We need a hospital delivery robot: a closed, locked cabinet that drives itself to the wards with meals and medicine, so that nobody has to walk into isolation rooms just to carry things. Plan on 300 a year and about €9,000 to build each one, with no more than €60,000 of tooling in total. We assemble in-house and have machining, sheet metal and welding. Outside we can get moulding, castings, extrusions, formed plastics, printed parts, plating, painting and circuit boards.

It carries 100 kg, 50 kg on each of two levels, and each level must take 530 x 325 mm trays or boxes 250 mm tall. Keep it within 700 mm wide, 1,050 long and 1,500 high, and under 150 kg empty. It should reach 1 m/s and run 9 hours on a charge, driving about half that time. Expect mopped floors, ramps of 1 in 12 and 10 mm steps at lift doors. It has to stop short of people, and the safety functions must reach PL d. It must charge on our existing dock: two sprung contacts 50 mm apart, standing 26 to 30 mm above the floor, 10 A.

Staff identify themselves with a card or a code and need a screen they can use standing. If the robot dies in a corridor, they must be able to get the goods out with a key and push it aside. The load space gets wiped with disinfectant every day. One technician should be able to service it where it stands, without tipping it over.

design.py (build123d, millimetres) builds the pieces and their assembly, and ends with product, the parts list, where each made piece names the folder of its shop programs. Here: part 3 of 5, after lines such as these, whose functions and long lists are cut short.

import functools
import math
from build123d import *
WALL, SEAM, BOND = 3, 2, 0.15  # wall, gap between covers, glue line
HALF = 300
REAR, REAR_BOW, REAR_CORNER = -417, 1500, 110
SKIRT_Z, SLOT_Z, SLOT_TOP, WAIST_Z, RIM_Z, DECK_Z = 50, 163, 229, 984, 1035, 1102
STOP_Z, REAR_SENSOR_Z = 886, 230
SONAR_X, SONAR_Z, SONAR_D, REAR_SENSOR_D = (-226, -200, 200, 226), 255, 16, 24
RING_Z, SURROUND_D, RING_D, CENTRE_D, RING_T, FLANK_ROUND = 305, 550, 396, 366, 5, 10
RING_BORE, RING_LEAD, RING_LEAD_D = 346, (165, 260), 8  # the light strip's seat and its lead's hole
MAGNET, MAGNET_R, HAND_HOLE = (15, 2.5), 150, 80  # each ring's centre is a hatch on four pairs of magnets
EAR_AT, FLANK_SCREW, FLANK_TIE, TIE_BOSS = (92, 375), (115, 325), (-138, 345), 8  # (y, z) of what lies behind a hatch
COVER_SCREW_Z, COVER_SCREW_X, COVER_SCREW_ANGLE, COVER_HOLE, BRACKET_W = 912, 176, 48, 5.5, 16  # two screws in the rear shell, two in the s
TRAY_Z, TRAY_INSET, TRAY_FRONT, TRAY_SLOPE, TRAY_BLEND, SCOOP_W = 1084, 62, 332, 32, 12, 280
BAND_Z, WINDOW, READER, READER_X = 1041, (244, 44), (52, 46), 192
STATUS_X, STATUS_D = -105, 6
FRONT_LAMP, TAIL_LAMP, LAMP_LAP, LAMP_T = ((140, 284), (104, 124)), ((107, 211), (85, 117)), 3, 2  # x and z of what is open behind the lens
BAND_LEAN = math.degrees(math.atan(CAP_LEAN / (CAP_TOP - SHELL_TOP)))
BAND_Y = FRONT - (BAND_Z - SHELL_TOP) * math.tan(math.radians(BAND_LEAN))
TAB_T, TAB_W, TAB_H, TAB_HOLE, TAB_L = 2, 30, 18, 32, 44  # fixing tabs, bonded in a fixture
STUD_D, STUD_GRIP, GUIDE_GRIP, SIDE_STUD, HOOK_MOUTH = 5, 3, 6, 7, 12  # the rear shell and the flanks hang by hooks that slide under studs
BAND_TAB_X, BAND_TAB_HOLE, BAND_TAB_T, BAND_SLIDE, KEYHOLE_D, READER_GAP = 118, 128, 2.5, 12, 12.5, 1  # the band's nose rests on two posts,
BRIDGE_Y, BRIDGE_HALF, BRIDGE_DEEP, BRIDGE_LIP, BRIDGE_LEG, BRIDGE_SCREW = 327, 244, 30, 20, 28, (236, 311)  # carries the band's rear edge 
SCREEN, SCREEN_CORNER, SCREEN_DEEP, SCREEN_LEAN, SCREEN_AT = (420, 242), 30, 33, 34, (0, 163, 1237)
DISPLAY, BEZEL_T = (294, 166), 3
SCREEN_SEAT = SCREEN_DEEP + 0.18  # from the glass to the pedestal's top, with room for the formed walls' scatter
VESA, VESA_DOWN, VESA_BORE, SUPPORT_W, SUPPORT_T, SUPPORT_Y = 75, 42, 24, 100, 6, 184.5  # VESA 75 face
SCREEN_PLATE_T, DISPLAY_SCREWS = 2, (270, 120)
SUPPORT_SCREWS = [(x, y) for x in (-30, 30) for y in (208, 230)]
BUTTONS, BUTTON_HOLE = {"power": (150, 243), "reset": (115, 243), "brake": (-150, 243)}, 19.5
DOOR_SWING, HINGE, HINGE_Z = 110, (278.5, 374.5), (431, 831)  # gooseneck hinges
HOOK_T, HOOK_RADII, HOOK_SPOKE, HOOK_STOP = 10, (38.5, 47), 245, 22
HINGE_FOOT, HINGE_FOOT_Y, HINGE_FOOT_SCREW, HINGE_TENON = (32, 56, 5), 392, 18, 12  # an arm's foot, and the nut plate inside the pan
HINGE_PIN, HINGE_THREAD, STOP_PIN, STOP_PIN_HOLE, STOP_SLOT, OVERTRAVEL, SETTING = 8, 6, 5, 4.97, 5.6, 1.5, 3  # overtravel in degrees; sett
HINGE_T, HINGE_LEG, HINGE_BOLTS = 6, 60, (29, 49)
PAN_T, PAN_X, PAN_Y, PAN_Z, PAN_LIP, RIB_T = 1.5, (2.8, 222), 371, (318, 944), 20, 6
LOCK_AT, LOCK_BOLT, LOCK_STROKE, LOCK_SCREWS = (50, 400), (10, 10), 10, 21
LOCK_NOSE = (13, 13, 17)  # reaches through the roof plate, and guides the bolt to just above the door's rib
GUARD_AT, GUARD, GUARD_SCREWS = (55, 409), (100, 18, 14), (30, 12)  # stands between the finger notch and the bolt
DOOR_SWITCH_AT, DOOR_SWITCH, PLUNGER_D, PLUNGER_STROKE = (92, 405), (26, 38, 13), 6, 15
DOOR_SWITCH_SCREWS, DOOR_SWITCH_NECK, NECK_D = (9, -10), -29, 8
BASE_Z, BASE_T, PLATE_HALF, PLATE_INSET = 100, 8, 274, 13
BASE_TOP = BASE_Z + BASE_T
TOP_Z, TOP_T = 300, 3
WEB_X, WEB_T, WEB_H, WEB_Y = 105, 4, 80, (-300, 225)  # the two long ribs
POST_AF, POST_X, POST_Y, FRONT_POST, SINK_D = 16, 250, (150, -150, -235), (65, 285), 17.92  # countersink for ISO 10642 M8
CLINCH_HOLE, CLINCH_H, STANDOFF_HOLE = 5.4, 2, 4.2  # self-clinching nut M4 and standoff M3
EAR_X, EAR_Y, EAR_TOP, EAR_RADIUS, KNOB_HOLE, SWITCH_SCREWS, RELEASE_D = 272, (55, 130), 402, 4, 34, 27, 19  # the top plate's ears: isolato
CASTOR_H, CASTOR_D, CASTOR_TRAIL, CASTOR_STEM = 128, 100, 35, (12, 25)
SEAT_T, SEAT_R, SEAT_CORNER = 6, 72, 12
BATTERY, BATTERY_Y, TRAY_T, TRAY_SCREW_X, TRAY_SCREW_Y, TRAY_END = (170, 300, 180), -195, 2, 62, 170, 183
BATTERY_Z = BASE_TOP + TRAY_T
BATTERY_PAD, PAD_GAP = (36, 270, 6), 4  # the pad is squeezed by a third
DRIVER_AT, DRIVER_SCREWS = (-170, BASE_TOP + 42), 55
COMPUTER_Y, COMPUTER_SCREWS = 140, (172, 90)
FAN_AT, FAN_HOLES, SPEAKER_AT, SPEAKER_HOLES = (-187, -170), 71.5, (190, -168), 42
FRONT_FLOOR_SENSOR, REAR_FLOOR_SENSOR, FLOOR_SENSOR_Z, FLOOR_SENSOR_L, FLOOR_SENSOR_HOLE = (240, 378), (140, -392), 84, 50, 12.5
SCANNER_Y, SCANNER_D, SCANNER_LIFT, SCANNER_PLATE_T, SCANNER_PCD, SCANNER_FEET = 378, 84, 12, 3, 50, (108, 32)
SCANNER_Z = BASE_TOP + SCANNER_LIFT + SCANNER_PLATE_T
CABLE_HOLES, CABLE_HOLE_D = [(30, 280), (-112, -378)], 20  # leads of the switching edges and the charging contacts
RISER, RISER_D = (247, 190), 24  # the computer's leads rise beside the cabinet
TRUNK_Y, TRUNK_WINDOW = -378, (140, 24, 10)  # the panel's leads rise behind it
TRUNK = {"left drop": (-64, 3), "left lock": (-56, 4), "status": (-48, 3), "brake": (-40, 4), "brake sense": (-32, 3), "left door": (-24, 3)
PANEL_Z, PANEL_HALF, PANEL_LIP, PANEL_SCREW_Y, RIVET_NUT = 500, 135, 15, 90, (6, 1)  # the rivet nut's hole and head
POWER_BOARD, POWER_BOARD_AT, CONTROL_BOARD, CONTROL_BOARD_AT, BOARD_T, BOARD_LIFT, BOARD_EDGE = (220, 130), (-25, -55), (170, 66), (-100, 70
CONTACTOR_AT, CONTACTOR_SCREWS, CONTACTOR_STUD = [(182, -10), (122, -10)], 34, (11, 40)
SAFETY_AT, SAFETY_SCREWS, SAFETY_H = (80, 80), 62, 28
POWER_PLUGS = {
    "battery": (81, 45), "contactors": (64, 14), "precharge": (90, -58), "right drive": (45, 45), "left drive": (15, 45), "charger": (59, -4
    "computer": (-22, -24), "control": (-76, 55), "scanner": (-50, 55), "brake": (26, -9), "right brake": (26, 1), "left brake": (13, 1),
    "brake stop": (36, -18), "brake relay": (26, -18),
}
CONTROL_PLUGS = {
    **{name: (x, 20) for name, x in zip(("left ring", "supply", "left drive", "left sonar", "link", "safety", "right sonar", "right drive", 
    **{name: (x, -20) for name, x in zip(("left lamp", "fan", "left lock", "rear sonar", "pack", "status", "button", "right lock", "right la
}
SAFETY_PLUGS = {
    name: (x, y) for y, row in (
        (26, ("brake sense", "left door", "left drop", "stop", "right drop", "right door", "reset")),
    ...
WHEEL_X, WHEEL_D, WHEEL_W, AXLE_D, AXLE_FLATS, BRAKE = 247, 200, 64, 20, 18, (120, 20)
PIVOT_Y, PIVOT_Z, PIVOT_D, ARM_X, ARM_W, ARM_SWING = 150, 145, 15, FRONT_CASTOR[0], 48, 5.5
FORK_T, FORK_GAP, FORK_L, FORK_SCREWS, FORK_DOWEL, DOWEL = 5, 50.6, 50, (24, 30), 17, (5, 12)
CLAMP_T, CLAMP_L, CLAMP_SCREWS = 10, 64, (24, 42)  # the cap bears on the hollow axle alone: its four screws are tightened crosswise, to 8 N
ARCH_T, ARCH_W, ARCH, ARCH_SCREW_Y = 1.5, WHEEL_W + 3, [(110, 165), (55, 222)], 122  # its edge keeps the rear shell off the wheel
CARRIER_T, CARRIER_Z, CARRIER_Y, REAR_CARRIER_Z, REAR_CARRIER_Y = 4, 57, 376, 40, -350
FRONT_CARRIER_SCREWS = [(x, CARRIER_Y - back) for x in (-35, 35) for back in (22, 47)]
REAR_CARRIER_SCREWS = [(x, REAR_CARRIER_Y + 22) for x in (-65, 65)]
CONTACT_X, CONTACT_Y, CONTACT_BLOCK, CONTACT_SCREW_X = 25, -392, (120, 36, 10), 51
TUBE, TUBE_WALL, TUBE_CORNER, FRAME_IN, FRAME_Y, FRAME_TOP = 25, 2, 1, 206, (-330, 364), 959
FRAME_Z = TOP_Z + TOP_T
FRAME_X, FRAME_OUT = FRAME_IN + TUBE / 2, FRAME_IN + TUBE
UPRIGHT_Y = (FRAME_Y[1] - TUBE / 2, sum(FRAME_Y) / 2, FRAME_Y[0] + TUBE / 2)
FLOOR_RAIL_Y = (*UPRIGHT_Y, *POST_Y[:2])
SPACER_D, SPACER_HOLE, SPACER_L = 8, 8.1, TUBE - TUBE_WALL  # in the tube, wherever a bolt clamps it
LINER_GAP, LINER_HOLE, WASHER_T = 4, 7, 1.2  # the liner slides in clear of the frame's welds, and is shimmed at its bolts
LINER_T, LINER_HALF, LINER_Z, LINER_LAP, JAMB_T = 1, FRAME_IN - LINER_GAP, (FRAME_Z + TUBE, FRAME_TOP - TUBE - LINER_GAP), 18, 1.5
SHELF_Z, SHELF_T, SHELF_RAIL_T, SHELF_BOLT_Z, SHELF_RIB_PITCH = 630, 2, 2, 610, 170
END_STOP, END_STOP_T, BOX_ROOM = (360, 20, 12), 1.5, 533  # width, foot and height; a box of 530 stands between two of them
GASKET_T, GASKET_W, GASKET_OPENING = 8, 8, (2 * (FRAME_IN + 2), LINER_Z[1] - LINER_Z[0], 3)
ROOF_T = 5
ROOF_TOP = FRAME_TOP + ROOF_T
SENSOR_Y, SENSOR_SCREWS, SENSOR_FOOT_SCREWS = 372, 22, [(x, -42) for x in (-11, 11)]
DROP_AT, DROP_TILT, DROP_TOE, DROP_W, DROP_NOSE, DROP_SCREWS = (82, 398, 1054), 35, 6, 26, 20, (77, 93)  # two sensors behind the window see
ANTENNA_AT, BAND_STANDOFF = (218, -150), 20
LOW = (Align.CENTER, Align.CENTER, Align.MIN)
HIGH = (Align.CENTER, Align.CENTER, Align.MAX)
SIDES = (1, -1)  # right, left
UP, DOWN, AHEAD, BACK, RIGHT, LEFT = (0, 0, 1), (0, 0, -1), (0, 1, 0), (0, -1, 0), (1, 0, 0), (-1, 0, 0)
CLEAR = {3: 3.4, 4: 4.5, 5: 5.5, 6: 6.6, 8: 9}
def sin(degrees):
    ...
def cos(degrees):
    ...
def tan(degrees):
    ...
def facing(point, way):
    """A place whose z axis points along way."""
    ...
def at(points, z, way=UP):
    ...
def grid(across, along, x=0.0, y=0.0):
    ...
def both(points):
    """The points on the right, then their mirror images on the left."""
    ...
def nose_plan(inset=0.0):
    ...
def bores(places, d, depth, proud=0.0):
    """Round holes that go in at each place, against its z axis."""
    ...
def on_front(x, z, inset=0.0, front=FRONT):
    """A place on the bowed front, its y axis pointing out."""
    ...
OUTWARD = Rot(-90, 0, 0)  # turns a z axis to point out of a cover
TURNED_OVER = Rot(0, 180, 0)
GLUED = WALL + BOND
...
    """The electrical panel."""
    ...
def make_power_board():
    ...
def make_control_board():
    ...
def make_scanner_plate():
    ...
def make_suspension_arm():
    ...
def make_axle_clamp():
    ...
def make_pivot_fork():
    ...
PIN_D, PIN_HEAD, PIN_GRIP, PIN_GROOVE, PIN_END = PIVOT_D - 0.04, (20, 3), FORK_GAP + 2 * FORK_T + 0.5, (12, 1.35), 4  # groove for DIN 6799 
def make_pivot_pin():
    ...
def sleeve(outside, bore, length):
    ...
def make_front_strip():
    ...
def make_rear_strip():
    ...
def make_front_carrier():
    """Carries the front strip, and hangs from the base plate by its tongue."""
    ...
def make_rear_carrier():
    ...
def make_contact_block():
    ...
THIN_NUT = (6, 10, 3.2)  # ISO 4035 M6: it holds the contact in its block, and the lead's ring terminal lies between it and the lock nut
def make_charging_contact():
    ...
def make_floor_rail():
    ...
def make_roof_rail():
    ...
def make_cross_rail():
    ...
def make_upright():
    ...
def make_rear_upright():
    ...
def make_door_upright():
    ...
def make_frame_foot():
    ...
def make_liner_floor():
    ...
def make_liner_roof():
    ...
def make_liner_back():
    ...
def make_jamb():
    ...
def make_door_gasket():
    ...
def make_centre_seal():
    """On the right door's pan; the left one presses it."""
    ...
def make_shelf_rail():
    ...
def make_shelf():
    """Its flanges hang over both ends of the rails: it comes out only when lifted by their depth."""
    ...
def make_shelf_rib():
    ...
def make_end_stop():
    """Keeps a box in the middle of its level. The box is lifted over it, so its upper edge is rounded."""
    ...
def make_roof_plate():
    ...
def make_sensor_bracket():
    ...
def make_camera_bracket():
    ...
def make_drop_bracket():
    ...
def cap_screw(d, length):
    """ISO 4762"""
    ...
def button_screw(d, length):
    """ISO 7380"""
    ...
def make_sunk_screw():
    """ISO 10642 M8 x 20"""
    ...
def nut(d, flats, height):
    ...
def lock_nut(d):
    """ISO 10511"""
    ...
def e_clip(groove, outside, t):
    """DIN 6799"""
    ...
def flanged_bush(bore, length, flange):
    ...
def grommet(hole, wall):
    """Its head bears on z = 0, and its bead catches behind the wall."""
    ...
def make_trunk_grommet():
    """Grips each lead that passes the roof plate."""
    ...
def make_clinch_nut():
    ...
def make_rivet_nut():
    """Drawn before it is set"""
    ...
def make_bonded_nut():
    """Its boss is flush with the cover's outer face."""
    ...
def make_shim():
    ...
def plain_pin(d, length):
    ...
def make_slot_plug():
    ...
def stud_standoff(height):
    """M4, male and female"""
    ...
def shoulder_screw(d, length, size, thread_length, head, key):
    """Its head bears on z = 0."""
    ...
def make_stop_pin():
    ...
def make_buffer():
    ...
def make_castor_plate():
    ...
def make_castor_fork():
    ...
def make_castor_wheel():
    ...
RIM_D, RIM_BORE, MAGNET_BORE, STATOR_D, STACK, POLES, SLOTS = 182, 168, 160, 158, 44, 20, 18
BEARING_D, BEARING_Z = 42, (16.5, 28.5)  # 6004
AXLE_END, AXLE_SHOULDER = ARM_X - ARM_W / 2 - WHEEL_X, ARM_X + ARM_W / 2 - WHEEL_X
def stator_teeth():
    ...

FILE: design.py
def make_motor_stator():
    teeth = stator_teeth()
    with BuildPart() as stator:
        extrude(teeth, STACK / 2, both=True)
        with Locations((0, 0, STACK / 2), (0, 0, -STACK / 2)):
            Cylinder(46, STACK - 6, mode=Mode.SUBTRACT)
        with Locations((0, 0, AXLE_END)):
            Cylinder(AXLE_D / 2, BEARING_Z[1] - 0.5 - AXLE_END, align=LOW)
            Cylinder(5, -AXLE_END - 4, align=LOW, mode=Mode.SUBTRACT)  # for the lead
            with GridLocations(0, AXLE_FLATS + 4, 1, 2):
                Box(AXLE_D, 4, AXLE_SHOULDER - AXLE_END + 0.3, align=LOW, mode=Mode.SUBTRACT)  # flats
    return stator.part


def make_motor_winding():
    teeth = stator_teeth()
    with BuildPart() as winding:
        Cylinder(75, STACK + 11)
        Hole(58)
        extrude(teeth, STACK / 2, both=True, mode=Mode.SUBTRACT)
    return winding.part


def make_motor_rotor():
    """The steel rim, which is the magnets' back iron."""
    with BuildPart() as rotor:
        Cylinder(RIM_D / 2, WHEEL_W)
        Hole(RIM_BORE / 2)
    return rotor.part


def make_motor_outer_cover():
    with BuildPart() as cover:
        with Locations((0, 0, BEARING_Z[1])):
            Cylinder(RIM_BORE / 2, WHEEL_W / 2 - BEARING_Z[1], align=LOW)
            Cylinder(BEARING_D / 2 + 5, BEARING_Z[1] - BEARING_Z[0], align=HIGH)
            Cylinder(BEARING_D / 2, BEARING_Z[1], align=HIGH, mode=Mode.SUBTRACT)
    return cover.part


def make_motor_cover():
    with BuildPart() as cover:
        with Locations((0, 0, -BEARING_Z[1])):
            Cylinder(RIM_BORE / 2, WHEEL_W / 2 - BEARING_Z[1], align=HIGH)
            Cylinder(BEARING_D / 2 + 5, BEARING_Z[1] - BEARING_Z[0], align=LOW)
            Cylinder(BEARING_D / 2, BEARING_Z[1], align=LOW, mode=Mode.SUBTRACT)
        Hole(16)  # seat of the lip seal
    return cover.part


def make_motor_magnets():
    with BuildPart() as magnets:
        with BuildSketch():
            Circle(RIM_BORE / 2)
            Circle(MAGNET_BORE / 2, mode=Mode.SUBTRACT)
            with PolarLocations(MAGNET_BORE / 2, POLES):
                Rectangle(5, 2, mode=Mode.SUBTRACT)
        extrude(amount=STACK / 2, both=True)
    return magnets.part


def make_tyre():
    with BuildPart() as tyre:
        Cylinder(WHEEL_D / 2, WHEEL_W)
        fillet(tyre.edges().filter_by(GeomType.CIRCLE), 7)
        Hole(RIM_D / 2)
    return tyre.part


# ======================================================================== bought: electrics
BATTERY_PLUG, COMPUTER_TOP, DRIVER_PLUGS, COMPUTER_PLUGS = (55, -BATTERY[1] / 2 - 10, 130), 56, range(-38, 39, 19), range(-63, 64, 14)


def make_battery():
    with BuildPart() as pack:
        Box(*BATTERY, align=LOW)
        fillet(pack.edges(), 4)
        for side, size in zip(SIDES, ((36, 12, 16), (16, 12, 12))):  # shrouded power socket and data socket, on the rear face
            with Locations((side * BATTERY_PLUG[0], *BATTERY_PLUG[1:])):
                Box(*size, align=(Align.CENTER, Align.MIN, Align.CENTER))
    return pack.part


def make_battery_pad():
    with BuildPart() as pad:
        Box(*BATTERY_PAD, align=HIGH)
    return pad.part


def make_servo_driver():
    with BuildPart() as driver:
        Box(2 * DRIVER_SCREWS + 12, 76, 3, align=LOW)
        Box(96, 76, 33, align=LOW)
        with Locations(*[(x, 38, 16) for x in DRIVER_PLUGS]):
            Box(16, 12, 12)  # sockets: supply, CAN, brake release, safety, motor
        with GridLocations(2 * DRIVER_SCREWS, 0, 2, 1):
            Hole(CLEAR[4] / 2)
    return driver.part


def make_computer():
    with BuildPart() as computer:
        Box(COMPUTER_SCREWS[0] + 14, 110, 2, align=LOW)
        Box(156, 110, COMPUTER_TOP - 4, align=LOW)
        with Locations((0, 14, COMPUTER_TOP - 4)):
            with GridLocations(12, 0, 12, 1):
                Box(6, 90, 20, mode=Mode.SUBTRACT)  # fins
        with Locations(*[(x, -44, COMPUTER_TOP) for x in COMPUTER_PLUGS]):
            Box(11, 12, 4, align=HIGH)  # sockets
        with Locations(*grid(*COMPUTER_SCREWS)):
            Hole(CLEAR[4] / 2)
    return computer.part


SWITCH_STUD = (-34, 12, -20)


def make_main_switch():
    """Behind the ear, with its terminal studs to the rear."""
    with BuildPart() as switch:
        with BuildSketch():
            RectangleRounded(2 * SWITCH_SCREWS + 14, 44, 6)
            add(punch(both([(SWITCH_SCREWS, 0)]), 5), mode=Mode.SUBTRACT)
        extrude(amount=-8)
        Box(40, 44, 34, align=HIGH)
        add(bores([facing((SWITCH_STUD[0], s * SWITCH_STUD[1], SWITCH_STUD[2]), LEFT) for s in SIDES], 8, 15))
        add(make_main_switch_knob(), mode=Mode.SUBTRACT)
    return switch.part


def make_main_switch_knob():
    with BuildPart(mode=Mode.PRIVATE) as knob:
        Cylinder(16, 12, align=LOW)
        Box(9, 30, 28, align=LOW)
        Cylinder(4, 20, align=HIGH)  # spindle and contact rotor
        with Locations((0, 0, -20)):
            Cylinder(15, 6, align=HIGH)
    return knob.part


RELEASE_L, RELEASE_STROKE = 28, 12


def make_release_lock():
    with BuildPart() as barrel:
        Cylinder(11.5, 3, align=LOW)
        Cylinder(RELEASE_D / 2, RELEASE_L, align=HIGH)
        with Locations((0, 0, 3)):
            Hole(6.55, RELEASE_L)
    return barrel.part


def make_release_core():
    """Turned by the key, it is drawn out with both cables."""
    with BuildPart() as core:
        with Locations((0, 0, 3)):
            Cylinder(6.5, RELEASE_L, align=HIGH)
            Box(1.5, 7, 15, align=HIGH, mode=Mode.SUBTRACT)
    return core.part


def make_contactor():
    with BuildPart() as contactor:
        Box(20, 2 * CONTACTOR_SCREWS + 12, 2, align=LOW)
        Box(44, 52, 30, align=LOW)
        with GridLocations(2 * CONTACTOR_STUD[0], 0, 2, 1):
            Cylinder(3, CONTACTOR_STUD[1], align=LOW)
        with GridLocations(0, 2 * CONTACTOR_SCREWS, 1, 2):
            Hole(CLEAR[4] / 2)
    return contactor.part


def make_safety_controller():
    with BuildPart() as controller:
        Box(2 * SAFETY_SCREWS + 12, 70, 2, align=LOW)
        Box(106, 70, SAFETY_H - 4, align=LOW)
        with Locations(*at(SAFETY_PLUGS.values(), SAFETY_H)):
            Box(13, 10, 4, align=HIGH)  # sockets
        with GridLocations(2 * SAFETY_SCREWS, 0, 2, 1):
            Hole(CLEAR[4] / 2)
    return controller.part


def make_fan_filter():
    with BuildPart() as frame:
        with BuildSketch():
            RectangleRounded(88, 88, 4)
            with GridLocations(0, 8, 1, 10):
                Rectangle(76, 6.5, mode=Mode.SUBTRACT)
        extrude(amount=-1.5)
    return frame.part


def make_fan():
    with BuildPart() as fan:
        with BuildSketch():
            RectangleRounded(80, 80, 4)
            Circle(38.2, mode=Mode.SUBTRACT)
            add(punch(grid(FAN_HOLES, FAN_HOLES), 4.3), mode=Mode.SUBTRACT)
        extrude(amount=25)
        Cylinder(17.5, 23, align=LOW)
        Box(78, 4, 3, align=LOW)  # struts
        Box(4, 78, 3, align=LOW)
        with Locations((0, 0, 14)):
            with PolarLocations(26, 7):
                Box(21, 18, 1.2, rotation=(40, 0, 0))  # blades
    return fan.part

def make_speaker():
    with BuildPart() as speaker:
        with BuildSketch():
            RectangleRounded(52, 52, 5)
            add(punch(grid(SPEAKER_HOLES, SPEAKER_HOLES), CLEAR[3]), mode=Mode.SUBTRACT)
        extrude(amount=2)
        Cone(24, 14, 16, align=LOW)
        with Locations((0, 0, 16)):
            Cylinder(20, 16, align=LOW)  # magnet
        Cone(21, 7, 9, align=LOW, mode=Mode.SUBTRACT)
    return speaker.part


SCANNER_BASE = SLOT_Z + 9 - SCANNER_Z


def make_scanner():
    with BuildPart() as scanner:
        Cylinder(SCANNER_D / 2, SCANNER_BASE, align=LOW)
        chamfer(scanner.edges().sort_by(Axis.Z)[-1], 4)
        with Locations((0, -SCANNER_D / 2, 14)):
            Box(18, 26, 16, align=LOW)  # socket
        add(bores([facing((x, y, 0), DOWN) for x, y in SCANNER_HOLES], 4, 8), mode=Mode.SUBTRACT)
    return scanner.part


def make_scanner_hood():
    with BuildPart() as hood:
        with Locations((0, 0, SCANNER_BASE)):
            Cone(37, 33, SLOT_TOP - 2 - SCANNER_Z - SCANNER_BASE, align=LOW)
    return hood.part


def flush_sensor(d, rim, depth):
    with BuildPart(mode=Mode.PRIVATE) as sensor:
        Cylinder(rim / 2, 1.5, align=LOW)
        chamfer(sensor.edges().sort_by(Axis.Z)[-1], 0.8)
        Cylinder(d / 2, depth, align=HIGH)
        Cylinder(d / 2 + 0.2, WALL, align=HIGH)
        with Locations((0, 0, -WALL)):
            Cone(d / 2, d / 2 + 0.8, 3, align=HIGH)  # the grommet's bead
        with Locations((0, 0, 1.5)):
            Hole(d / 2 - 1.5, 0.6)
    return sensor.part


def make_rear_sensor():
    """A nut holds it, whatever the wall's thickness."""
    with BuildPart() as sensor:
        Cylinder(16, 1.5, align=LOW)
        chamfer(sensor.edges().sort_by(Axis.Z)[-1], 0.8)
        Cylinder(REAR_SENSOR_D / 2, 25, align=HIGH)
        with Locations((0, 0, 1.5)):
            Hole(REAR_SENSOR_D / 2 - 1.5, 0.6)
    return sensor.part


def make_status_lamp():
    with BuildPart() as lamp:
        Cone(4, 2.5, 1.5, align=LOW)
        Cylinder(STATUS_D / 2 - 0.05, 20, align=HIGH)
    return lamp.part


STOP_PANEL, STOP_COLLAR, STOP_HEAD, STOP_RISE, STOP_DEEP = WALL + 0.05, (29.5, 11), (40, 15), 32, 47


def make_stop_body():
    with BuildPart() as body:
        Cylinder(STOP_COLLAR[0] / 2, STOP_COLLAR[1], align=LOW)
        fillet(body.edges().group_by(Axis.Z)[-1], 1.2)
        Cylinder(11, 13, align=HIGH)
        with Locations((0, 0, STOP_COLLAR[1])):
            Hole(9.15, 6)  # the head's stem slides here
    return body.part


def make_stop_head():
    with BuildPart() as head:
        with Locations((0, 0, STOP_RISE)):
            Cylinder(STOP_HEAD[0] / 2, STOP_HEAD[1], align=HIGH)
        fillet(head.edges().group_by(Axis.Z)[-1], STOP_HEAD[1] / 2)
        with Locations((0, 0, STOP_COLLAR[1] - 1)):
            Cylinder(9, STOP_RISE - STOP_COLLAR[1] - 2, align=LOW)
    return head.part


def make_stop_nut():
    with BuildPart() as ring:
        with Locations((0, 0, -2)):
            Cylinder(29 / 2, 6, align=HIGH)
            with PolarLocations(29 / 2, 12):
                Cylinder(1.45, 6, align=HIGH, mode=Mode.SUBTRACT)
        Hole(11)
    return ring.part


def make_stop_contacts():
    with BuildPart() as contacts:
        with Locations((0, 0, -13)):
            Box(STOP_COLLAR[0], STOP_COLLAR[0], 6, align=HIGH)
            Box(30, 38, STOP_DEEP - 13, align=HIGH)
    return contacts.part


def make_deck_button():
    with BuildPart() as button:
        Cylinder(11, 2, align=LOW)
        chamfer(button.edges().sort_by(Axis.Z)[-1], 0.8)
        Cylinder(14.5 / 2, 2.3, align=LOW)
        Cylinder(9.5, 16, align=HIGH)
        Cylinder(8, 32, align=HIGH)
    return button.part


LOCK_H, LOCK_REACH = 52, ROOF_TOP - PAN_Z[1] + LOCK_STROKE - 2


def make_lock():
    with BuildPart() as lock:
        Box(2 * LOCK_SCREWS + 10, 26, 2, align=LOW)
        Box(30, 26, LOCK_H, align=LOW)
        Box(*LOCK_NOSE, align=HIGH)
        with Locations((0, 0, -LOCK_NOSE[2])):
            Box(LOCK_BOLT[0] + 0.2, LOCK_BOLT[1] + 0.2, LOCK_NOSE[2] + 24 + LOCK_STROKE, align=LOW, mode=Mode.SUBTRACT)
        with BuildSketch():  # slots set the gasket's squeeze
            with GridLocations(2 * LOCK_SCREWS, 0, 2, 1):
                SlotCenterToCenter(SETTING, CLEAR[4], rotation=90)
        extrude(amount=2, mode=Mode.SUBTRACT)
    return lock.part


def make_lock_bolt():
    with BuildPart() as bolt:
        with BuildSketch(Plane.YZ):  # the closing door lifts it by the bevel
            y = LOCK_BOLT[1] / 2
            Polygon((-y, -LOCK_REACH), (1 - y, -LOCK_REACH), (y, 9 - LOCK_REACH), (y, 24), (-y, 24), align=None)
        extrude(amount=LOCK_BOLT[0] / 2, both=True)
    return bolt.part


PLUNGER_DROP = DOOR_SWITCH[2] / 2 + 0.5


def make_door_switch():
    """Hangs under the roof plate."""
    with BuildPart() as switch:
        Box(*DOOR_SWITCH, align=(Align.CENTER, Align.MAX, Align.MAX))
        with Locations((0, DOOR_SWITCH_NECK)):
            Cylinder(NECK_D / 2, ROOF_T + 1, align=LOW)
        add(bores([facing((0, 0, -PLUNGER_DROP), AHEAD)], PLUNGER_D + 0.1, DOOR_SWITCH[1] - 2), mode=Mode.SUBTRACT)
        add(bores(at(both([DOOR_SWITCH_SCREWS]), 0), 3, 8), mode=Mode.SUBTRACT)
    return switch.part


def make_door_switch_plunger():
    with BuildPart() as plunger:
        with Locations(facing((0, GUARD_AT[1] - DOOR_SWITCH_AT[1], -PLUNGER_DROP), AHEAD)):
            Cylinder(PLUNGER_D / 2, DOOR_SWITCH[1] - 4, align=HIGH)
        fillet(plunger.faces().sort_by(Axis.Y)[-1].edges(), 2)
    return plunger.part


SENSOR_TAPS = [facing((s * SENSOR_SCREWS / 2, 0, 0), BACK) for s in SIDES]


def make_depth_camera():
    with BuildPart() as camera:
        with BuildSketch(Plane.XZ):
            SlotOverall(124, 29)
        extrude(amount=-36)
        add(bores([facing((x, 36, 0), AHEAD) for x in (-47, -14, 14, 47)], 12, 1), mode=Mode.SUBTRACT)  # lenses
        add(bores(SENSOR_TAPS, 3, 6), mode=Mode.SUBTRACT)
    return camera.part


READER_SINK, READER_LENS = 4, (14, 1.5)


def reader_face(side):
    """It lies along the band, in the opening on that side."""
    return Pos(-side * READER_X, 0) * on_front(side * READER_X, 0, 0, BAND_Y + 1 - SENSOR_Y) * Rot(BAND_LEAN, 0, 0) * OUTWARD


def reader(side):
    face = reader_face(side)
    with BuildPart(mode=Mode.PRIVATE) as unit:
        with BuildSketch(Plane.XZ):
            RectangleRounded(*READER, 5)
        extrude(amount=-70)
        split(bisect_by=Plane(face), keep=Keep.BOTTOM)
        with BuildSketch(Plane(face)):
            if side < 0:  # the code reader's sunken window
                RectangleRounded(26, 22, 3)
            else:  # the card reader's two pads and its lamps
                with Locations((-12, -7), (12, -7)):
                    RectangleRounded(20, 16, 3)
                with Locations(*[(x, 12) for x in (-16.5, -5.5, 5.5, 16.5)]):
                    Circle(3)
        extrude(amount=-READER_SINK if side < 0 else -1, mode=Mode.SUBTRACT)
        add(bores(SENSOR_TAPS, 3, 6), mode=Mode.SUBTRACT)
    return unit.part


def make_reader_lens():
    with BuildPart() as lens:
        Cylinder(READER_LENS[0] / 2, READER_LENS[1], align=LOW)
        fillet(lens.edges().sort_by(Axis.Z)[-1], 1)
    return lens.part


def make_display():
    with BuildPart() as display:
        Box(*DISPLAY, BEZEL_T, align=HIGH)
        fillet(display.edges().filter_by(Axis.Z), 1.5)
        with Locations((0, 0, -BEZEL_T)):
            Box(DISPLAY[0] + 24, DISPLAY[1] + 24, 11, align=HIGH)
        with Locations(*at(DISPLAY_HOLES, WALL - SCREEN_DEEP)):  # mounting bosses
            Cylinder(6, SCREEN_DEEP - WALL - BEZEL_T, align=LOW)
            Cylinder(2, 10, align=LOW, mode=Mode.SUBTRACT)
    return display.part


def make_antenna():
    with BuildPart() as antenna:
        Cylinder(15, 8, align=LOW)
        Cone(6, 4, 85, align=LOW)
    return antenna.part


# ======================================================================== places
def sided(x, y, z):
    """On the right as drawn, and turned over for the left."""
    return [Pos(x, y, z), Pos(-x, y, z) * TURNED_OVER]


def outboard(side, x, y, z):
    """z points outboard and y up."""
    return Plane((side * x, y, z), x_dir=(0, side, 0), z_dir=(side, 0, 0)).location


def lying(point, way):
    """A tube along way, with its cross holes upright."""
    return Plane(point, x_dir=UP, z_dir=way).location


def on_panel(x, y, level):
    return tuple((PANEL_PLACE * Pos(x, y, level)).position)


def plug(unit, name):
    board = BOARD_LIFT + BOARD_T
    sockets, (x, y), level = {"power": (POWER_PLUGS, POWER_BOARD_AT, board), "control": (CONTROL_PLUGS, CONTROL_BOARD_AT, board), "safety": (SAFETY_PLUGS, SAFETY_AT, TRAY_T + SAFETY_H)}[unit]
    return on_panel(x + sockets[name][0], y + sockets[name][1], level)


def terminal(k, side, down=0):
    """A stud of contactor k: its input is on the right."""
    return on_panel(CONTACTOR_AT[k][0] + side * CONTACTOR_STUD[0], CONTACTOR_AT[k][1] - down, TRAY_T + CONTACTOR_STUD[1])


def port(k):
    return COMPUTER_PLUGS[k], COMPUTER_Y - 44, BASE_TOP + COMPUTER_TOP


def driver_plug(side, k):
    return side * (WEB_X + WEB_T + 16), DRIVER_AT[0] + DRIVER_PLUGS[k], DRIVER_AT[1] + 44


def cable(d, *points, finish="black rubber", first="frame"):
    """A cable along straight runs between points, with bends of 3.5 diameters; its start and first bend lie on the body named first."""
    points = [Vector(p) for p in points]
    ways = [(b - a).normalized() for a, b in zip(points, points[1:])]
    through = [(points[0], ways[0])]
    for corner, before, after in zip(points[1:], ways, ways[1:]):
        reach = 3.5 * d * tan(before.get_angle(after) / 2)
        through += [(corner - before * reach, before), (corner + after * reach, after)]
    through.append((points[-1], ways[-1]))
    return {"d": d, "finish": finish, "through": [[first if k < 3 else "frame", [round(v, 1) for v in p], [round(v, 3) for v in way]] for k, (p, way) in enumerate(through)]}


def drop(z, socket):
    """Down to a socket from the level z."""
    return (*socket[:2], z), socket


def inward(socket, y=TRUNK_Y):
    """Forward to a socket on the panel or the pack."""
    return (socket[0], y, socket[2]), socket


def across(d, a, b):
    """A lead between two sockets that face the rear."""
    return cable(d, *inward(a)[::-1], *inward(b))


def downward(d, socket, x, z, *onward, **more):
    """A lead from the panel down to the level z, at an x beside the pack's way out, and on."""
    return cable(d, *inward(socket)[::-1], (x, TRUNK_Y, FRAME_Z + 30), (x, TRUNK_Y, z), *onward, **more)


def trunk(name, socket, level, *onward):
    """A lead from the panel up through the roof plate to a level, and on."""
    x, d = TRUNK[name]
    return cable(d, *inward(socket)[::-1], (x, TRUNK_Y, PANEL_Z + 200), (x, TRUNK_Y, level), *onward)


def riser_way(side, k):
    """One of the four ways through a riser's grommets."""
    return grid(8, 8, side * RISER[0], RISER[1])[k]


def riser(d, socket, side, k, level, *onward):
    """A lead from the computer up beside the cabinet to a level, and on."""
    return cable(d, *drop(TOP_Z - 30, socket)[::-1], (*riser_way(side, k), TOP_Z - 30), (*riser_way(side, k), level), *onward)


def release_cable(side):
    (y, z), way, x = EAR_AT, riser_way(-1, side < 0), -FRAME_X
    lock = [(side * LOCK_AT[0], back, 1008) for back in (330, LOCK_AT[1] - 13)]
    return cable(3, (RELEASE_L - EAR_X, y + 3 * side, z), (x, y + 3 * side, z), (x, y + 3 * side, 700), (*way, 850), (*way, 1008), (-150, 200, 1008), (side * LOCK_AT[0] - 20, 275, 1008), *lock, finish="red rubber")


def copies(name, count, first=1):
    return [f"{name}-{k}" for k in range(first, first + count)]


def put(names, way=None, travel=0, **more):
    step = {"put": [names] if isinstance(names, str) else list(names), **more}
    return {**step, "from": list(way), "travel": travel} if way else step


def group(name, steps, way, travel):
    return [{"group": name, "steps": steps}, put("@" + name, way, travel)]


def bonded(name, places, first=1, travel=30, axis=(0, -1, 0)):
    """Steps that bring each copy against a cover, along the given axis of its place."""
    return [put(n, [round(v, 4) for v in (p * Pos(*axis)).position - p.position], travel) for n, p in zip(copies(name, len(places), first), places)]


def made(folder, material, finish, **more):
    return {"folder": folder, "material": material, "finish": finish, **more}


def bought(name, material, finish, grams, **more):
    return {"bought": name, "material": material, "finish": finish, "grams": grams, **more}


def thread(male, d, pitch, start, end):
    return {"male": male, "d": d, "pitch": pitch, "from": list(start), "to": list(end)}


if __name__ == "__main__":
    castors = [Pos(x, y, CASTOR_H) for x, y in CASTORS]
    wheels = [outboard(s, WHEEL_X, 0, WHEEL_D / 2) for s in SIDES]
    pivots = [Pos(s * ARM_X, PIVOT_Y, PIVOT_Z) for s in SIDES]
    pins = [facing((s * (ARM_X + FORK_GAP / 2 + FORK_T), PIVOT_Y, PIVOT_Z), (-s, 0, 0)) for s in SIDES]
    pin_clips = [lying(tuple((p * Pos(0, 0, PIN_GRIP)).position), (-s, 0, 0)) * Rot(0, 0, 180) for p, s in zip(pins, SIDES)]
    pivot_bushes = [facing((s * ARM_X + e * (ARM_W / 2 + 1), PIVOT_Y, PIVOT_Z), (-e, 0, 0)) for s in SIDES for e in SIDES]
    clamp_z, seat_top = (WHEEL_D - AXLE_FLATS) / 2, CASTOR_H + SEAT_T
    drivers = [outboard(s, WEB_X + WEB_T, *DRIVER_AT) for s in SIDES]
    scanner = Pos(0, SCANNER_Y, SCANNER_Z)
    hinges = [p for side in (0, 1) for z in HINGE_Z for p in [sided(*HINGE, z)[side]]]
    hinge_axes = [tuple(p.position) for p in hinges]
    hinge_feet = [outboard(s, PAN_X[1], HINGE_FOOT_Y, z) for s in SIDES for z in HINGE_Z]
    foot_screws = [p * q for p in hinge_feet for q in at(HINGE_FOOT_HOLES, HINGE_FOOT[2])]
    drop_seats = [p * DROP_SEAT for p in DROP_BRACKETS]
    drop_sensors = [p * Pos(0, 0, DROP_NOSE) * TURNED_OVER for p in drop_seats]
    stop = facing((0, REAR, STOP_Z), BACK)
    plate_face = WALL + SCREEN_PLATE_T - SCREEN_DEEP
    isolator, release = outboard(1, EAR_X - TOP_T, *EAR_AT), outboard(-1, EAR_X, *EAR_AT)
    pane = BAND_PLACE * Pos(0, -GLUED, 0)
    rings = [outboard(s, HALF - RING_T, 0, RING_Z) for s in SIDES]
    magnet_seats = [p * Pos(MAGNET_R * cos(a), MAGNET_R * sin(a)) for p in rings for a in range(0, 360, 90)]
    tabs = FASCIA_TABS + SURROUND_TABS + SLOT_ROOF_TABS
    rear_hooks = REAR_HOOKS + [p * TURNED_OVER for p in REAR_LOW_HOOKS]
    side_hooks = SIDE_HOOKS + [p * TURNED_OVER for p in SIDE_LOW_HOOKS]
    side_hooks += [p for k in (0, 1) for p in (*FLANK_HIGH_HOOKS[2 * k:2 * k + 2], FLANK_MID_HOOKS[k], FLANK_LOW_HOOKS[k] * TURNED_OVER)]
    bracket_nuts = [p * facing((0, -TAB_T, COVER_SCREW_Z - ROOF_TOP), BACK) for p in COVER_BRACKETS]
    ear_nuts = [p * Pos(0, 0, -TOP_T) * TURNED_OVER for p in EAR_NUTS]
    low_tab_screws = at(BASE_TAB_HOLES, BASE_Z - TAB_T, DOWN)
    high_tab_screws = at(ROOF_TAB_HOLES, ROOF_TOP + TAB_T) + at(BAND_TAB_HOLES, ROOF_TOP + BAND_STANDOFF + BAND_TAB_T) + at(BRIDGE_HOLES, ROOF_TOP + TAB_T)
    sensor_backs = [CAMERA_PLACE, *(Pos(x, SENSOR_Y, BAND_Z) for x in SENSOR_X[1:])]
    hinge_bolts = [facing((s * (LINER_HALF - LINER_T), UPRIGHT_Y[0], z), (-s, 0, 0)) for s in SIDES for z in HINGE_BOLT_Z]
    spacers = [facing((s * FRAME_IN, y, z), (s, 0, 0)) for s in SIDES for y, z in LINER_BOLTS] + at(ROOF_BOLTS, FRAME_TOP, DOWN)
    cross_rails = [(y, FRAME_Z + TUBE / 2) for y in FLOOR_RAIL_Y] + [(y, FRAME_TOP - TUBE / 2) for y in UPRIGHT_Y]

    tab, band_tab, castor_plate, castor_fork, castor_wheel = make_tab(), make_band_tab(), make_castor_plate(), make_castor_fork(), make_castor_wheel()
    stator, winding, rotor, cover, magnets, tyre = make_motor_stator(), make_motor_winding(), make_motor_rotor(), make_motor_cover(), make_motor_magnets(), make_tyre()
    bearing, seal = sleeve(BEARING_D, AXLE_D + 0.04, BEARING_Z[1] - BEARING_Z[0]), sleeve(32, AXLE_D - 1.5, WHEEL_W / 2 - BEARING_Z[1])  # the seal's lip is drawn free
    outer_cover, brake, encoder = make_motor_outer_cover(), sleeve(BRAKE[0], AXLE_D, BRAKE[1]), sleeve(64, AXLE_D, 5)
    arm, clamp, fork, pin, buffer = make_suspension_arm(), make_axle_clamp(), make_pivot_fork(), make_pivot_pin(), make_buffer()
    rib, driver, seat, arch, contactor = make_chassis_rib(), make_servo_driver(), make_castor_seat(), make_wheel_arch(), make_contactor()
    chassis_post, slot_post, deck_post, front_deck_post = make_chassis_post(), make_slot_post(), make_deck_post(), make_front_deck_post()
    floor_rail, roof_rail, cross_rail, upright, door_upright, foot = make_floor_rail(), make_roof_rail(), make_cross_rail(), make_upright(), make_door_upright(), make_frame_foot()
    shelf_rail, shelf_rib, pan, door_rib, hinge_arm = make_shelf_rail(), make_shelf_rib(), make_door_pan(), make_door_rib(), make_hinge_arm()
    right_bracket, left_bracket, stop_pin = make_right_hinge_bracket(), make_left_hinge_bracket(), make_stop_pin()
    hinge_foot, nut_plate, foot_washer, drop_bracket = make_hinge_foot(), make_hinge_nut_plate(), sleeve(10, 5.3, 1), make_drop_bracket()
    hinge_pin = shoulder_screw(HINGE_PIN, 2 * HINGE_SEAT, HINGE_THREAD, 11, (13, 5.5), 4)
    stud_grips = {"Cover stud": STUD_GRIP, "Guide stud": GUIDE_GRIP, "Flank tie": 10}
    stud, guide_stud, flank_tie = (shoulder_screw(STUD_D, grip, 4, 6, (9, 4), 2.5) for grip in stud_grips.values())
    rear_upright, shim, rivet_nut, bonded_nut, cover_bracket, slot_plug = make_rear_upright(), make_shim(), make_rivet_nut(), make_bonded_nut(), make_cover_bracket(), make_slot_plug()
    guard, door_switch, plunger, button = make_bolt_guard(), make_door_switch(), make_door_switch_plunger(), make_deck_button()
    rear_hook, side_hook, spacer, end_stop = make_rear_hook(), make_side_hook(), sleeve(SPACER_D, 5.3, SPACER_L), make_end_stop()
    lock, lock_bolt, sensor_bracket, antenna, band_standoff = make_lock(), make_lock_bolt(), make_sensor_bracket(), make_antenna(), stud_standoff(BAND_STANDOFF)
    light_ring, ring_centre, ring_leds = make_light_ring(), make_ring_centre(), sleeve(RING_BORE - 0.4, RING_BORE - 8.4, RING_T - 1)
    front_leds, tail_leds, sonar = lamp_panel(nose_plan, FRONT_LAMP, (300, 500)), lamp_panel(tail_plan, TAIL_LAMP, (-500, -300)), flush_sensor(SONAR_D, 20, 20)
    contact, magnet, floor_sensor = make_charging_contact(), plain_pin(*MAGNET), plain_pin(12, FLOOR_SENSOR_L)
    clinch_nut, standoff, sunk_screw = make_clinch_nut(), sleeve(STANDOFF_HOLE, 3, BOARD_LIFT), make_sunk_screw()

    assembly = Compound(children=[
        Location() * make_base_plate(),  # Base plate-1
        *[outboard(1, s * (WEB_X + WEB_T / 2), 0, BASE_TOP) * rib for s in SIDES],  # Chassis rib
        *[p * castor_plate for p in castors],  # Castor plate
        *[p * castor_fork for p in castors],  # Castor fork
        *[p * castor_wheel for p in castors],  # Castor wheel
        *[p * sleeve(12, 6.4, CASTOR_H - BASE_TOP) for p in at(SEAT_SCREWS, BASE_TOP)],  # Seat spacer
        *[p * seat for p in castors[1::2]],  # Castor seat
        *[p * cap_screw(6, 35) for p in at(SEAT_SCREWS, seat_top)],  # Castor screw
        *[p * lock_nut(12) for p in at(CASTORS[1::2], seat_top)],  # Castor nut
        *[p * grommet(CABLE_HOLE_D, BASE_T) for p in at(CABLE_HOLES, BASE_TOP)],  # Base grommet
        *[p * buffer for p in at(BUFFERS, BASE_TOP)],  # Buffer
        *[Pos(s * ARM_X, PIVOT_Y, BASE_TOP) * fork for s in SIDES],  # Pivot fork
        *[p * cap_screw(6, 12) for p in at(FORK_HOLES, BASE_TOP + FORK_T)],  # Fork screw
        *[p * plain_pin(*DOWEL) for p in at(FORK_DOWELS, BASE_Z + 0.5)],  # Fork dowel
        *[p * arm for p in pivots],  # Suspension arm
        *[p * flanged_bush(PIVOT_D, 17, 23) for p in pivot_bushes],  # Pivot bush
        *[p * pin for p in pins],  # Pivot pin
        *[p * e_clip(12, 23, 1.3) for p in pin_clips],  # Pivot clip
        *[p * stator for p in wheels],  # Motor stator
        *[p * winding for p in wheels],  # Motor winding
        *[p * Pos(0, 0, 3) * encoder for p in wheels],  # Motor encoder
        *[p * Pos(0, 0, AXLE_SHOULDER + 0.5) * brake for p in wheels],  # Motor brake
        *[p * rotor for p in wheels],  # Motor rotor
        *[p * magnets for p in wheels],  # Motor magnets
        *[p * cover for p in wheels],  # Motor cover
        *[p * outer_cover for p in wheels],  # Motor outer cover
        *[p * Pos(0, 0, z) * bearing for p in wheels for z in (BEARING_Z[0], -BEARING_Z[1])],  # Motor bearing
        *[p * Pos(0, 0, -WHEEL_W / 2) * seal for p in wheels],  # Motor seal
        *[p * tyre for p in wheels],  # Tyre
        *[Pos(s * ARM_X, 0, clamp_z) * clamp for s in SIDES],  # Axle clamp
        *[p * cap_screw(8, 30) for p in at(both(grid(*CLAMP_SCREWS, ARM_X)), clamp_z - CLAMP_T, DOWN)],  # Clamp screw
        *[Pos(s * WHEEL_X, 0) * arch for s in SIDES],  # Wheel arch
        *[p * cap_screw(4, 8) for p in at(ARCH_HOLES, BASE_TOP + ARCH_T)],  # Arch screw
        *[p * driver for p in drivers],  # Servo driver
        *[p * Pos(e * DRIVER_SCREWS, 0, 3) * cap_screw(4, 8) for p in drivers for e in SIDES],  # Driver screw
        Pos(0, BATTERY_Y, BASE_TOP) * make_battery_tray(),  # Battery tray-1
        *[p * plain_pin(5, 12) for p in at(STRAP_HOLES, BASE_TOP)],  # Strap stud
        Pos(0, BATTERY_Y, BATTERY_Z) * make_battery(),  # Battery-1
        Pos(0, BATTERY_Y, BATTERY_Z) * make_battery_strap(),  # Battery strap-1
        *[p * lock_nut(5) for p in at(STRAP_HOLES, BATTERY_Z + TRAY_T)],  # Strap nut
        *[p * cap_screw(6, 10) for p in at(TRAY_HOLES, BATTERY_Z)],  # Tray screw
        Pos(0, BATTERY_Y, BATTERY_Z + BATTERY[2] + PAD_GAP) * make_battery_pad(),  # Battery pad-1
        PANEL_PLACE * make_board_tray(),  # Board tray-1
        *[PANEL_PLACE * p * standoff for p in at(BOARD_HOLES, 0)],  # Board standoff
        *[PANEL_PLACE * p * plain_pin(4, 12) for p in at(PANEL_STUDS, 0)],  # Panel stud

        *[PANEL_PLACE * p * contactor for p in at(CONTACTOR_AT, TRAY_T)],  # Contactor
        PANEL_PLACE * Pos(*SAFETY_AT, TRAY_T) * make_safety_controller(),  # Safety controller-1
        *[PANEL_PLACE * p * lock_nut(4) for p in at(PANEL_STUDS, TRAY_T + 2)],  # Panel nut
        *[PANEL_PLACE * p * rivet_nut for p in at(PANEL_HOLES, -RIVET_NUT[1])],  # Rivet nut
        *[PANEL_PLACE * p * cap_screw(4, 16) for p in at(PANEL_HOLES, TRAY_T)],  # Panel screw
        *[p * cap_screw(4, 8) for p in at(COMPUTER_HOLES, BASE_TOP + 2)],  # Bay screw
        PANEL_PLACE * Pos(*POWER_BOARD_AT, BOARD_LIFT) * make_power_board(),  # Power board-1
        PANEL_PLACE * Pos(*CONTROL_BOARD_AT, BOARD_LIFT) * make_control_board(),  # Control board-1
        *[p * cap_screw(3, 8) for p in [PANEL_PLACE * q for q in at(BOARD_HOLES, BOARD_LIFT + BOARD_T)] + at(SPEAKER_SCREWS, BASE_TOP + 2)],  # Board screw
        Pos(0, COMPUTER_Y, BASE_TOP) * make_computer(),  # Computer-1
        isolator * make_main_switch(),  # Main switch-1
        isolator * make_main_switch_knob(),  # Main switch knob-1
        *[p * cap_screw(5, 10) for p in on_ear(1, SWITCH_HOLES)],  # Switch screw
        release * make_release_lock(),  # Release lock-1
        release * make_release_core(),  # Release core-1
        release * facing((0, 0, -TOP_T), DOWN) * nut(RELEASE_D, 22, 4),  # Release nut-1
        Pos(*FAN_AT, BASE_TOP) * make_fan(),  # Fan-1
        *[p * cap_screw(4, 30) for p in at(FAN_SCREWS, BASE_TOP + 25)],  # Fan screw
        Pos(*FAN_AT, BASE_Z) * make_fan_filter(),  # Fan filter-1
        Pos(*SPEAKER_AT, BASE_TOP) * make_speaker(),  # Speaker-1
        *[p * floor_sensor for p in at(FLOOR_SENSORS, FLOOR_SENSOR_Z)],  # Floor sensor
        *[p * nut(12, 17, 4) for p in at(FLOOR_SENSORS, BASE_TOP) + at(FLOOR_SENSORS, BASE_Z, DOWN)],  # Floor sensor nut
        scanner * make_scanner_plate(),  # Scanner plate-1
        scanner * make_scanner(),  # Scanner-1
        scanner * make_scanner_hood(),  # Scanner hood-1
        *[p * stud_standoff(SCANNER_LIFT) for p in at(SCANNER_FOOT_HOLES, BASE_TOP)],  # Scanner standoff
        *[scanner * p * cap_screw(4, 8) for p in at(SCANNER_HOLES, -SCANNER_PLATE_T, DOWN) + at(grid(*SCANNER_FEET), 0)],  # Scanner screw
        *[p * chassis_post for p in at(CABINET_POSTS + FRONT_POSTS, BASE_TOP)],  # Chassis post
        *[p * sunk_screw for p in at(CABINET_POSTS + FRONT_POSTS, BASE_Z, DOWN)],  # Sunk screw
        *[p * cap_screw(8, 20) for p in at(FRONT_POSTS, FRAME_Z)],  # Chassis screw
        *[p * slot_post for p in at(SLOT_POSTS, BASE_TOP)],  # Slot post
        *[p * cap_screw(4, 16) for p in at(SLOT_POSTS, BASE_Z, DOWN)],  # Slot screw
        *[p * cap_screw(4, 12) for p in at(SLOT_POSTS, SLOT_TOP + WALL) + at(DECK_POSTS + FRONT_DECK_POSTS, FRAME_TOP, DOWN)],  # Post screw
        Location() * make_top_plate(),  # Top plate-1
        *[p * clinch_nut for p in at(MID_STUDS, FRAME_Z) + ear_nuts + bracket_nuts],  # Clinch nut
        *[p * grommet(RISER_D, TOP_T) for p in at(both([RISER]), FRAME_Z)],  # Riser grommet
        *[p * band_standoff for p in EAR_NUTS],  # Flank standoff
        *[p * guide_stud for p in at(LOW_STUDS, BASE_Z - GUIDE_GRIP, DOWN) + at(MID_STUDS, FRAME_Z + CLINCH_H + GUIDE_GRIP)],  # Guide stud
        *[lying((s * FRAME_X, FRAME_Y[0], FRAME_Z + TUBE / 2), AHEAD) * floor_rail for s in SIDES],  # Floor rail
        *[lying((s * FRAME_X, FRAME_Y[0], FRAME_TOP - TUBE / 2), AHEAD) * roof_rail for s in SIDES],  # Roof rail
        *[lying((-FRAME_IN, y, z), RIGHT) * cross_rail for y, z in cross_rails],  # Cross rail
        *[Location((s * FRAME_X, UPRIGHT_Y[0], FRAME_Z + TUBE), (0, 0, 90 + 90 * s)) * door_upright for s in SIDES],  # Door upright
        *[Location((s * FRAME_X, UPRIGHT_Y[1], FRAME_Z + TUBE), (0, 0, 90 + 90 * s)) * upright for s in SIDES],  # Upright
        *[Location((s * FRAME_X, UPRIGHT_Y[2], FRAME_Z + TUBE), (0, 0, 90 + 90 * s)) * rear_upright for s in SIDES],  # Rear upright
        *[lying((s * FRAME_OUT, y, FRAME_Z + TUBE / 2), (s, 0, 0)) * foot for s in SIDES for y in POST_Y],  # Frame foot
        *[p * spacer for p in spacers],  # Tube spacer
        *[Plane((s * LINER_HALF, y, z), x_dir=AHEAD, z_dir=(s, 0, 0)).location * shim for s in SIDES for y, z in LINER_BOLTS],  # Liner shim
        *[p * cap_screw(8, 45) for p in at(CABINET_POSTS, FRAME_Z + TUBE)],  # Cabinet screw
        Location() * make_liner_floor(),  # Liner floor-1
        Location() * make_liner_roof(),  # Liner roof-1
        Location((0, FRAME_Y[0] + LINER_T, sum(LINER_Z) / 2), (90, 0, 0)) * make_liner_back(),  # Liner back-1
        Location((0, FRAME_Y[1], 0), (90, 0, 0)) * make_jamb(),  # Jamb-1
        Location((0, FRAME_Y[1] + JAMB_T + GASKET_T, sum(LINER_Z) / 2), (90, 0, 0)) * make_door_gasket(),  # Door gasket-1
        *[Location((s * (LINER_HALF - LINER_T), UPRIGHT_Y[1], SHELF_Z), (0, 0, 90 - 90 * s)) * shelf_rail for s in SIDES],  # Shelf rail
        *[facing((s * (LINER_HALF - LINER_T - SHELF_RAIL_T), y, SHELF_BOLT_Z), (-s, 0, 0)) * button_screw(5, 40) for s in SIDES for y in UPRIGHT_Y],  # Rail bolt
        *[facing((s * FRAME_OUT, y, SHELF_BOLT_Z), (s, 0, 0)) * lock_nut(5) for s in SIDES for y in UPRIGHT_Y],  # Rail nut
        Pos(0, UPRIGHT_Y[1], SHELF_Z) * make_shelf(),  # Shelf-1
        *[Pos(0, UPRIGHT_Y[1] + k * SHELF_RIB_PITCH, SHELF_Z) * shelf_rib for k in (-1, 0, 1)],  # Shelf rib
        *[Location((0, UPRIGHT_Y[1] + e * BOX_ROOM / 2, z), (0, 0, 90 - 90 * e)) * end_stop for z in (LINER_Z[0] + LINER_T, SHELF_Z + SHELF_T) for e in SIDES],  # End stop
        *[Pos(x, y, z - HINGE_SEAT) * right_bracket for x, y, z in hinge_axes[:2]],  # Right hinge bracket
        *[Pos(x, y, z - HINGE_SEAT) * left_bracket for x, y, z in hinge_axes[2:]],  # Left hinge bracket
        *[p * sleeve(15, 5.3, WASHER_T) for p in hinge_bolts],  # Hinge washer
        *[p * Pos(0, 0, WASHER_T) * button_screw(5, 45) for p in hinge_bolts],  # Hinge bolt
        *[facing((s * (FRAME_OUT + HINGE_T), UPRIGHT_Y[0], z), (s, 0, 0)) * lock_nut(5) for s in SIDES for z in HINGE_BOLT_Z],  # Hinge nut
        Location() * make_right_door(),  # Right door-1
        Location() * make_left_door(),  # Left door-1
        *[p * pan for p in sided(0, 0, PAN_MID)],  # Door pan
        outboard(-1, -PAN_X[0], FRAME_Y[1] + JAMB_T + GASKET_T + GASKET_W / 2, PAN_MID) * make_centre_seal(),  # Centre seal-1
        *[sided(0, 0, z)[side] * door_rib for side in (0, 1) for z in (PAN_Z[0] + RIB_T / 2, PAN_Z[1] - RIB_T / 2)],  # Door rib
        *[p * guard for p in at(both([GUARD_AT]), PAN_Z[1])],  # Bolt guard
        *[p * button_screw(4, 8) for p in at(both(GUARD_HOLES), PAN_Z[1] + TAB_T)],  # Guard screw
        *[p * hinge_arm for p in hinges],  # Hinge arm
        *[p * hinge_foot for p in hinge_feet],  # Hinge foot
        *[p * Pos(0, 0, -PAN_T - HINGE_FOOT[2]) * nut_plate for p in hinge_feet],  # Hinge nut plate
        *[p * foot_washer for p in foot_screws],  # Hinge arm washer
        *[p * Pos(0, 0, 1) * cap_screw(5, 16) for p in foot_screws],  # Hinge arm screw
        *[Pos(x, y, z - HINGE_SEAT) * flanged_bush(HINGE_PIN, HOOK_T, 15) for x, y, z in hinge_axes],  # Hinge bush
        *[Pos(x, y, z + HINGE_SEAT) * hinge_pin for x, y, z in hinge_axes],  # Hinge pin
        *[Pos((p * Pos(*HOOK_PIN)).position + Vector(0, 0, HOOK_T / 2 - 16)) * stop_pin for p in hinges],  # Door stop pin
        Location() * make_roof_plate(),  # Roof plate-1
        *[p * cap_screw(5, 30) for p in at(ROOF_BOLTS, FRAME_TOP - TUBE, DOWN)],  # Roof screw
        *[p * deck_post for p in at(DECK_POSTS, ROOF_TOP)],  # Deck post
        *[p * front_deck_post for p in at(FRONT_DECK_POSTS, ROOF_TOP)],  # Front deck post
        *[p * band_standoff for p in at(BAND_TAB_HOLES + BAND_STUDS, ROOF_TOP)],  # Band standoff
        *[Pos(x, y, ROOF_TOP) * lock for x, y in LOCKS],  # Lock
        *[Pos(x, y, ROOF_TOP) * lock_bolt for x, y in LOCKS],  # Lock bolt
        *[p * door_switch for p in at(DOOR_SWITCHES, FRAME_TOP)],  # Door switch
        *[p * plunger for p in at(DOOR_SWITCHES, FRAME_TOP)],  # Door switch plunger
        *[p * cap_screw(3, 10) for p in at(DOOR_SWITCH_HOLES, ROOF_TOP)],  # Door switch screw
        Pos(SENSOR_X[0], SENSOR_Y, ROOF_TOP) * make_camera_bracket(),  # Camera bracket-1
        *[Pos(x, SENSOR_Y, ROOF_TOP) * sensor_bracket for x in SENSOR_X[1:]],  # Sensor bracket
        *[p * drop_bracket for p in DROP_BRACKETS],  # Drop bracket
        *[p * floor_sensor for p in drop_sensors],  # Drop sensor
        *[p * q * nut(12, 17, 4) for p in drop_seats for q in (Location(), Pos(0, 0, -TAB_T) * TURNED_OVER)],  # Drop sensor nut
        *[p * cap_screw(4, 8) for p in at(LOCK_HOLES + SENSOR_FOOT_HOLES + DROP_HOLES, ROOF_TOP + TAB_T)],  # Head screw
        sensor_backs[0] * make_depth_camera(),  # Depth camera-1
        sensor_backs[1] * reader(1),  # Card reader-1
        sensor_backs[2] * reader(-1),  # Code reader-1
        sensor_backs[2] * reader_face(-1) * Pos(0, 0, -READER_SINK) * make_reader_lens(),  # Code reader lens-1
        *[back * Pos(0, -TAB_T) * p * cap_screw(3, 6) for back in sensor_backs for p in SENSOR_TAPS],  # Sensor screw
        *[p * antenna for p in at(both([ANTENNA_AT]), ROOF_TOP)],  # Antenna
        Pos(0, 0, ROOF_TOP) * make_trunk_grommet(),  # Trunk grommet-1
        *[p * grommet(RISER_D, ROOF_T) for p in at(both([RISER]), ROOF_TOP)],  # Roof grommet
        *[p * stud for p in at(STUDS, ROOF_TOP + STUD_GRIP) + at(TRAY_STUDS, BASE_TOP + STUD_GRIP) + at(BAND_STUDS, ROOF_TOP + BAND_STANDOFF + STUD_GRIP)],  # Cover stud
        *[p * cover_bracket for p in COVER_BRACKETS],  # Cover bracket
        *[p * button_screw(4, 10) for p in COVER_SCREWS + [q for s in SIDES for q in on_ear(s, [FLANK_SCREW], HALF - RING_T)]],  # Cover screw
        Location() * make_screen_support(),  # Screen support-1
        *[p * cap_screw(5, 12) for p in at(SUPPORT_SCREWS, ROOF_TOP + SUPPORT_T)],  # Support screw
        Location() * make_fascia(),  # Fascia-1
        Location() * make_front_lens(),  # Front lens-1
        *[p * slot_plug for p in SLOT_PLUGS],  # Slot plug
        *[p * front_leds for p in sided(0, 0, sum(FRONT_LAMP[1]) / 2)],  # Front light strip
        Location() * make_rear_shell(),  # Rear shell-1
        *[p * rear_hook for p in rear_hooks],  # Rear hook
        *[p * side_hook for p in side_hooks],  # Side hook
        *[p * bonded_nut for p in FLANK_TIES],  # Bonded nut
        *[p * Pos(0, 0, stud_grips["Flank tie"]) * flank_tie for p in FLANK_TIES],  # Flank tie
        Location() * make_tail_lens(),  # Tail lens-1
        *[p * tail_leds for p in sided(0, 0, sum(TAIL_LAMP[1]) / 2)],  # Tail light strip
        facing((0, REAR, REAR_SENSOR_Z), BACK) * make_rear_sensor(),  # Rear sensor-1
        facing((0, REAR + STOP_PANEL + 0.1, REAR_SENSOR_Z), AHEAD) * nut(REAR_SENSOR_D, 30, 4),  # Rear sensor nut-1
        stop * make_stop_body(),  # Stop button-1
        stop * make_stop_head(),  # Stop button head-1
        stop * Pos(0, 0, 2 - STOP_PANEL) * make_stop_nut(),  # Stop button nut-1
        stop * make_stop_contacts(),  # Stop button contacts-1
        Location() * make_surround(),  # Surround-1
        Location() * make_slot_roof(),  # Slot roof-1
        *[p * sonar for p in SONARS],  # Sonar
        Location() * make_right_flank(),  # Right flank-1
        Location() * make_left_flank(),  # Left flank-1
        *[p * light_ring for p in rings],  # Light ring
        *[p * ring_leds for p in rings],  # Ring light strip
        *[p * Pos(0, 0, RING_T) * ring_centre for p in rings],  # Ring centre
        *[p * Pos(0, 0, z) * magnet for z in (0, MAGNET[1]) for p in magnet_seats],  # Hatch magnet
        *[p * tab for p in tabs],  # Tab
        *[p * cap_screw(4, 8) for p in low_tab_screws],  # Low tab screw
        *[p * cap_screw(4, 8) for p in high_tab_screws],  # High tab screw
        Location() * make_band(),  # Band-1
        pane * make_camera_window(),  # Camera window-1
        pane * STATUS_PLACE * make_status_lamp(),  # Status lamp-1
        *[p * band_tab for p in BAND_TABS],  # Band tab
        Pos(0, BRIDGE_Y, ROOF_TOP) * make_band_bridge(),  # Band bridge-1
        Location() * make_collar(),  # Collar-1
        Location() * make_deck(),  # Deck-1
        *[p * sleeve(10, 4.1, 2) for p in at(DECK_POSTS + FRONT_DECK_POSTS, TRAY_Z)],  # Deck washer
        *[p * button_screw(4, 16) for p in at(DECK_POSTS + FRONT_DECK_POSTS, TRAY_Z + 2)],  # Deck screw
        Pos(*BUTTONS["power"], TRAY_Z) * button,  # Power button-1
        Pos(*BUTTONS["reset"], TRAY_Z) * button,  # Reset button-1
        Pos(*BUTTONS["brake"], TRAY_Z) * button,  # Brake button-1
        *[p * nut(19, 22, 3) for p in at(BUTTONS.values(), TRAY_Z - WALL, DOWN)],  # Button nut
        Location() * make_pedestal(),  # Pedestal-1
        SCREEN_PLACE * make_screen_back(),  # Screen back-1
        SCREEN_PLACE * Pos(0, 0, WALL - SCREEN_DEEP) * make_screen_plate(),  # Screen plate-1
        *[SCREEN_PLACE * Pos(x, y, plate_face) * button_screw(4, 16) for x, y in VESA_HOLES],  # Screen screw
        SCREEN_PLACE * Pos(0, VESA_DOWN, plate_face) * grommet(VESA_BORE, plate_face + SCREEN_SEAT + WALL + SUPPORT_T),  # Screen grommet-1
        SCREEN_PLACE * make_bezel(),  # Bezel-1
        SCREEN_PLACE * make_display(),  # Display-1
        *[SCREEN_PLACE * p * button_screw(4, 10) for p in at(DISPLAY_HOLES, -SCREEN_SEAT, DOWN)],  # Display screw
        Location() * make_front_carrier(),  # Front carrier-1
        Location() * make_front_strip(),  # Front strip-1
        Location() * make_rear_carrier(),  # Rear carrier-1
        Location() * make_rear_strip(),  # Rear strip-1
        *[p * cap_screw(6, 10) for p in at(FRONT_CARRIER_SCREWS + REAR_CARRIER_SCREWS, BASE_Z - CARRIER_T, DOWN)],  # Bumper screw
        Pos(0, CONTACT_Y, REAR_CARRIER_Z + CARRIER_T) * make_contact_block(),  # Contact block-1
        *[p * contact for p in at(both([(CONTACT_X, CONTACT_Y)]), REAR_CARRIER_Z + CARRIER_T)],  # Charging contact
        *[p * nut(*THIN_NUT) for p in at(both([(CONTACT_X, CONTACT_Y)]), REAR_CARRIER_Z + CARRIER_T + CONTACT_BLOCK[2])],  # Contact thin nut
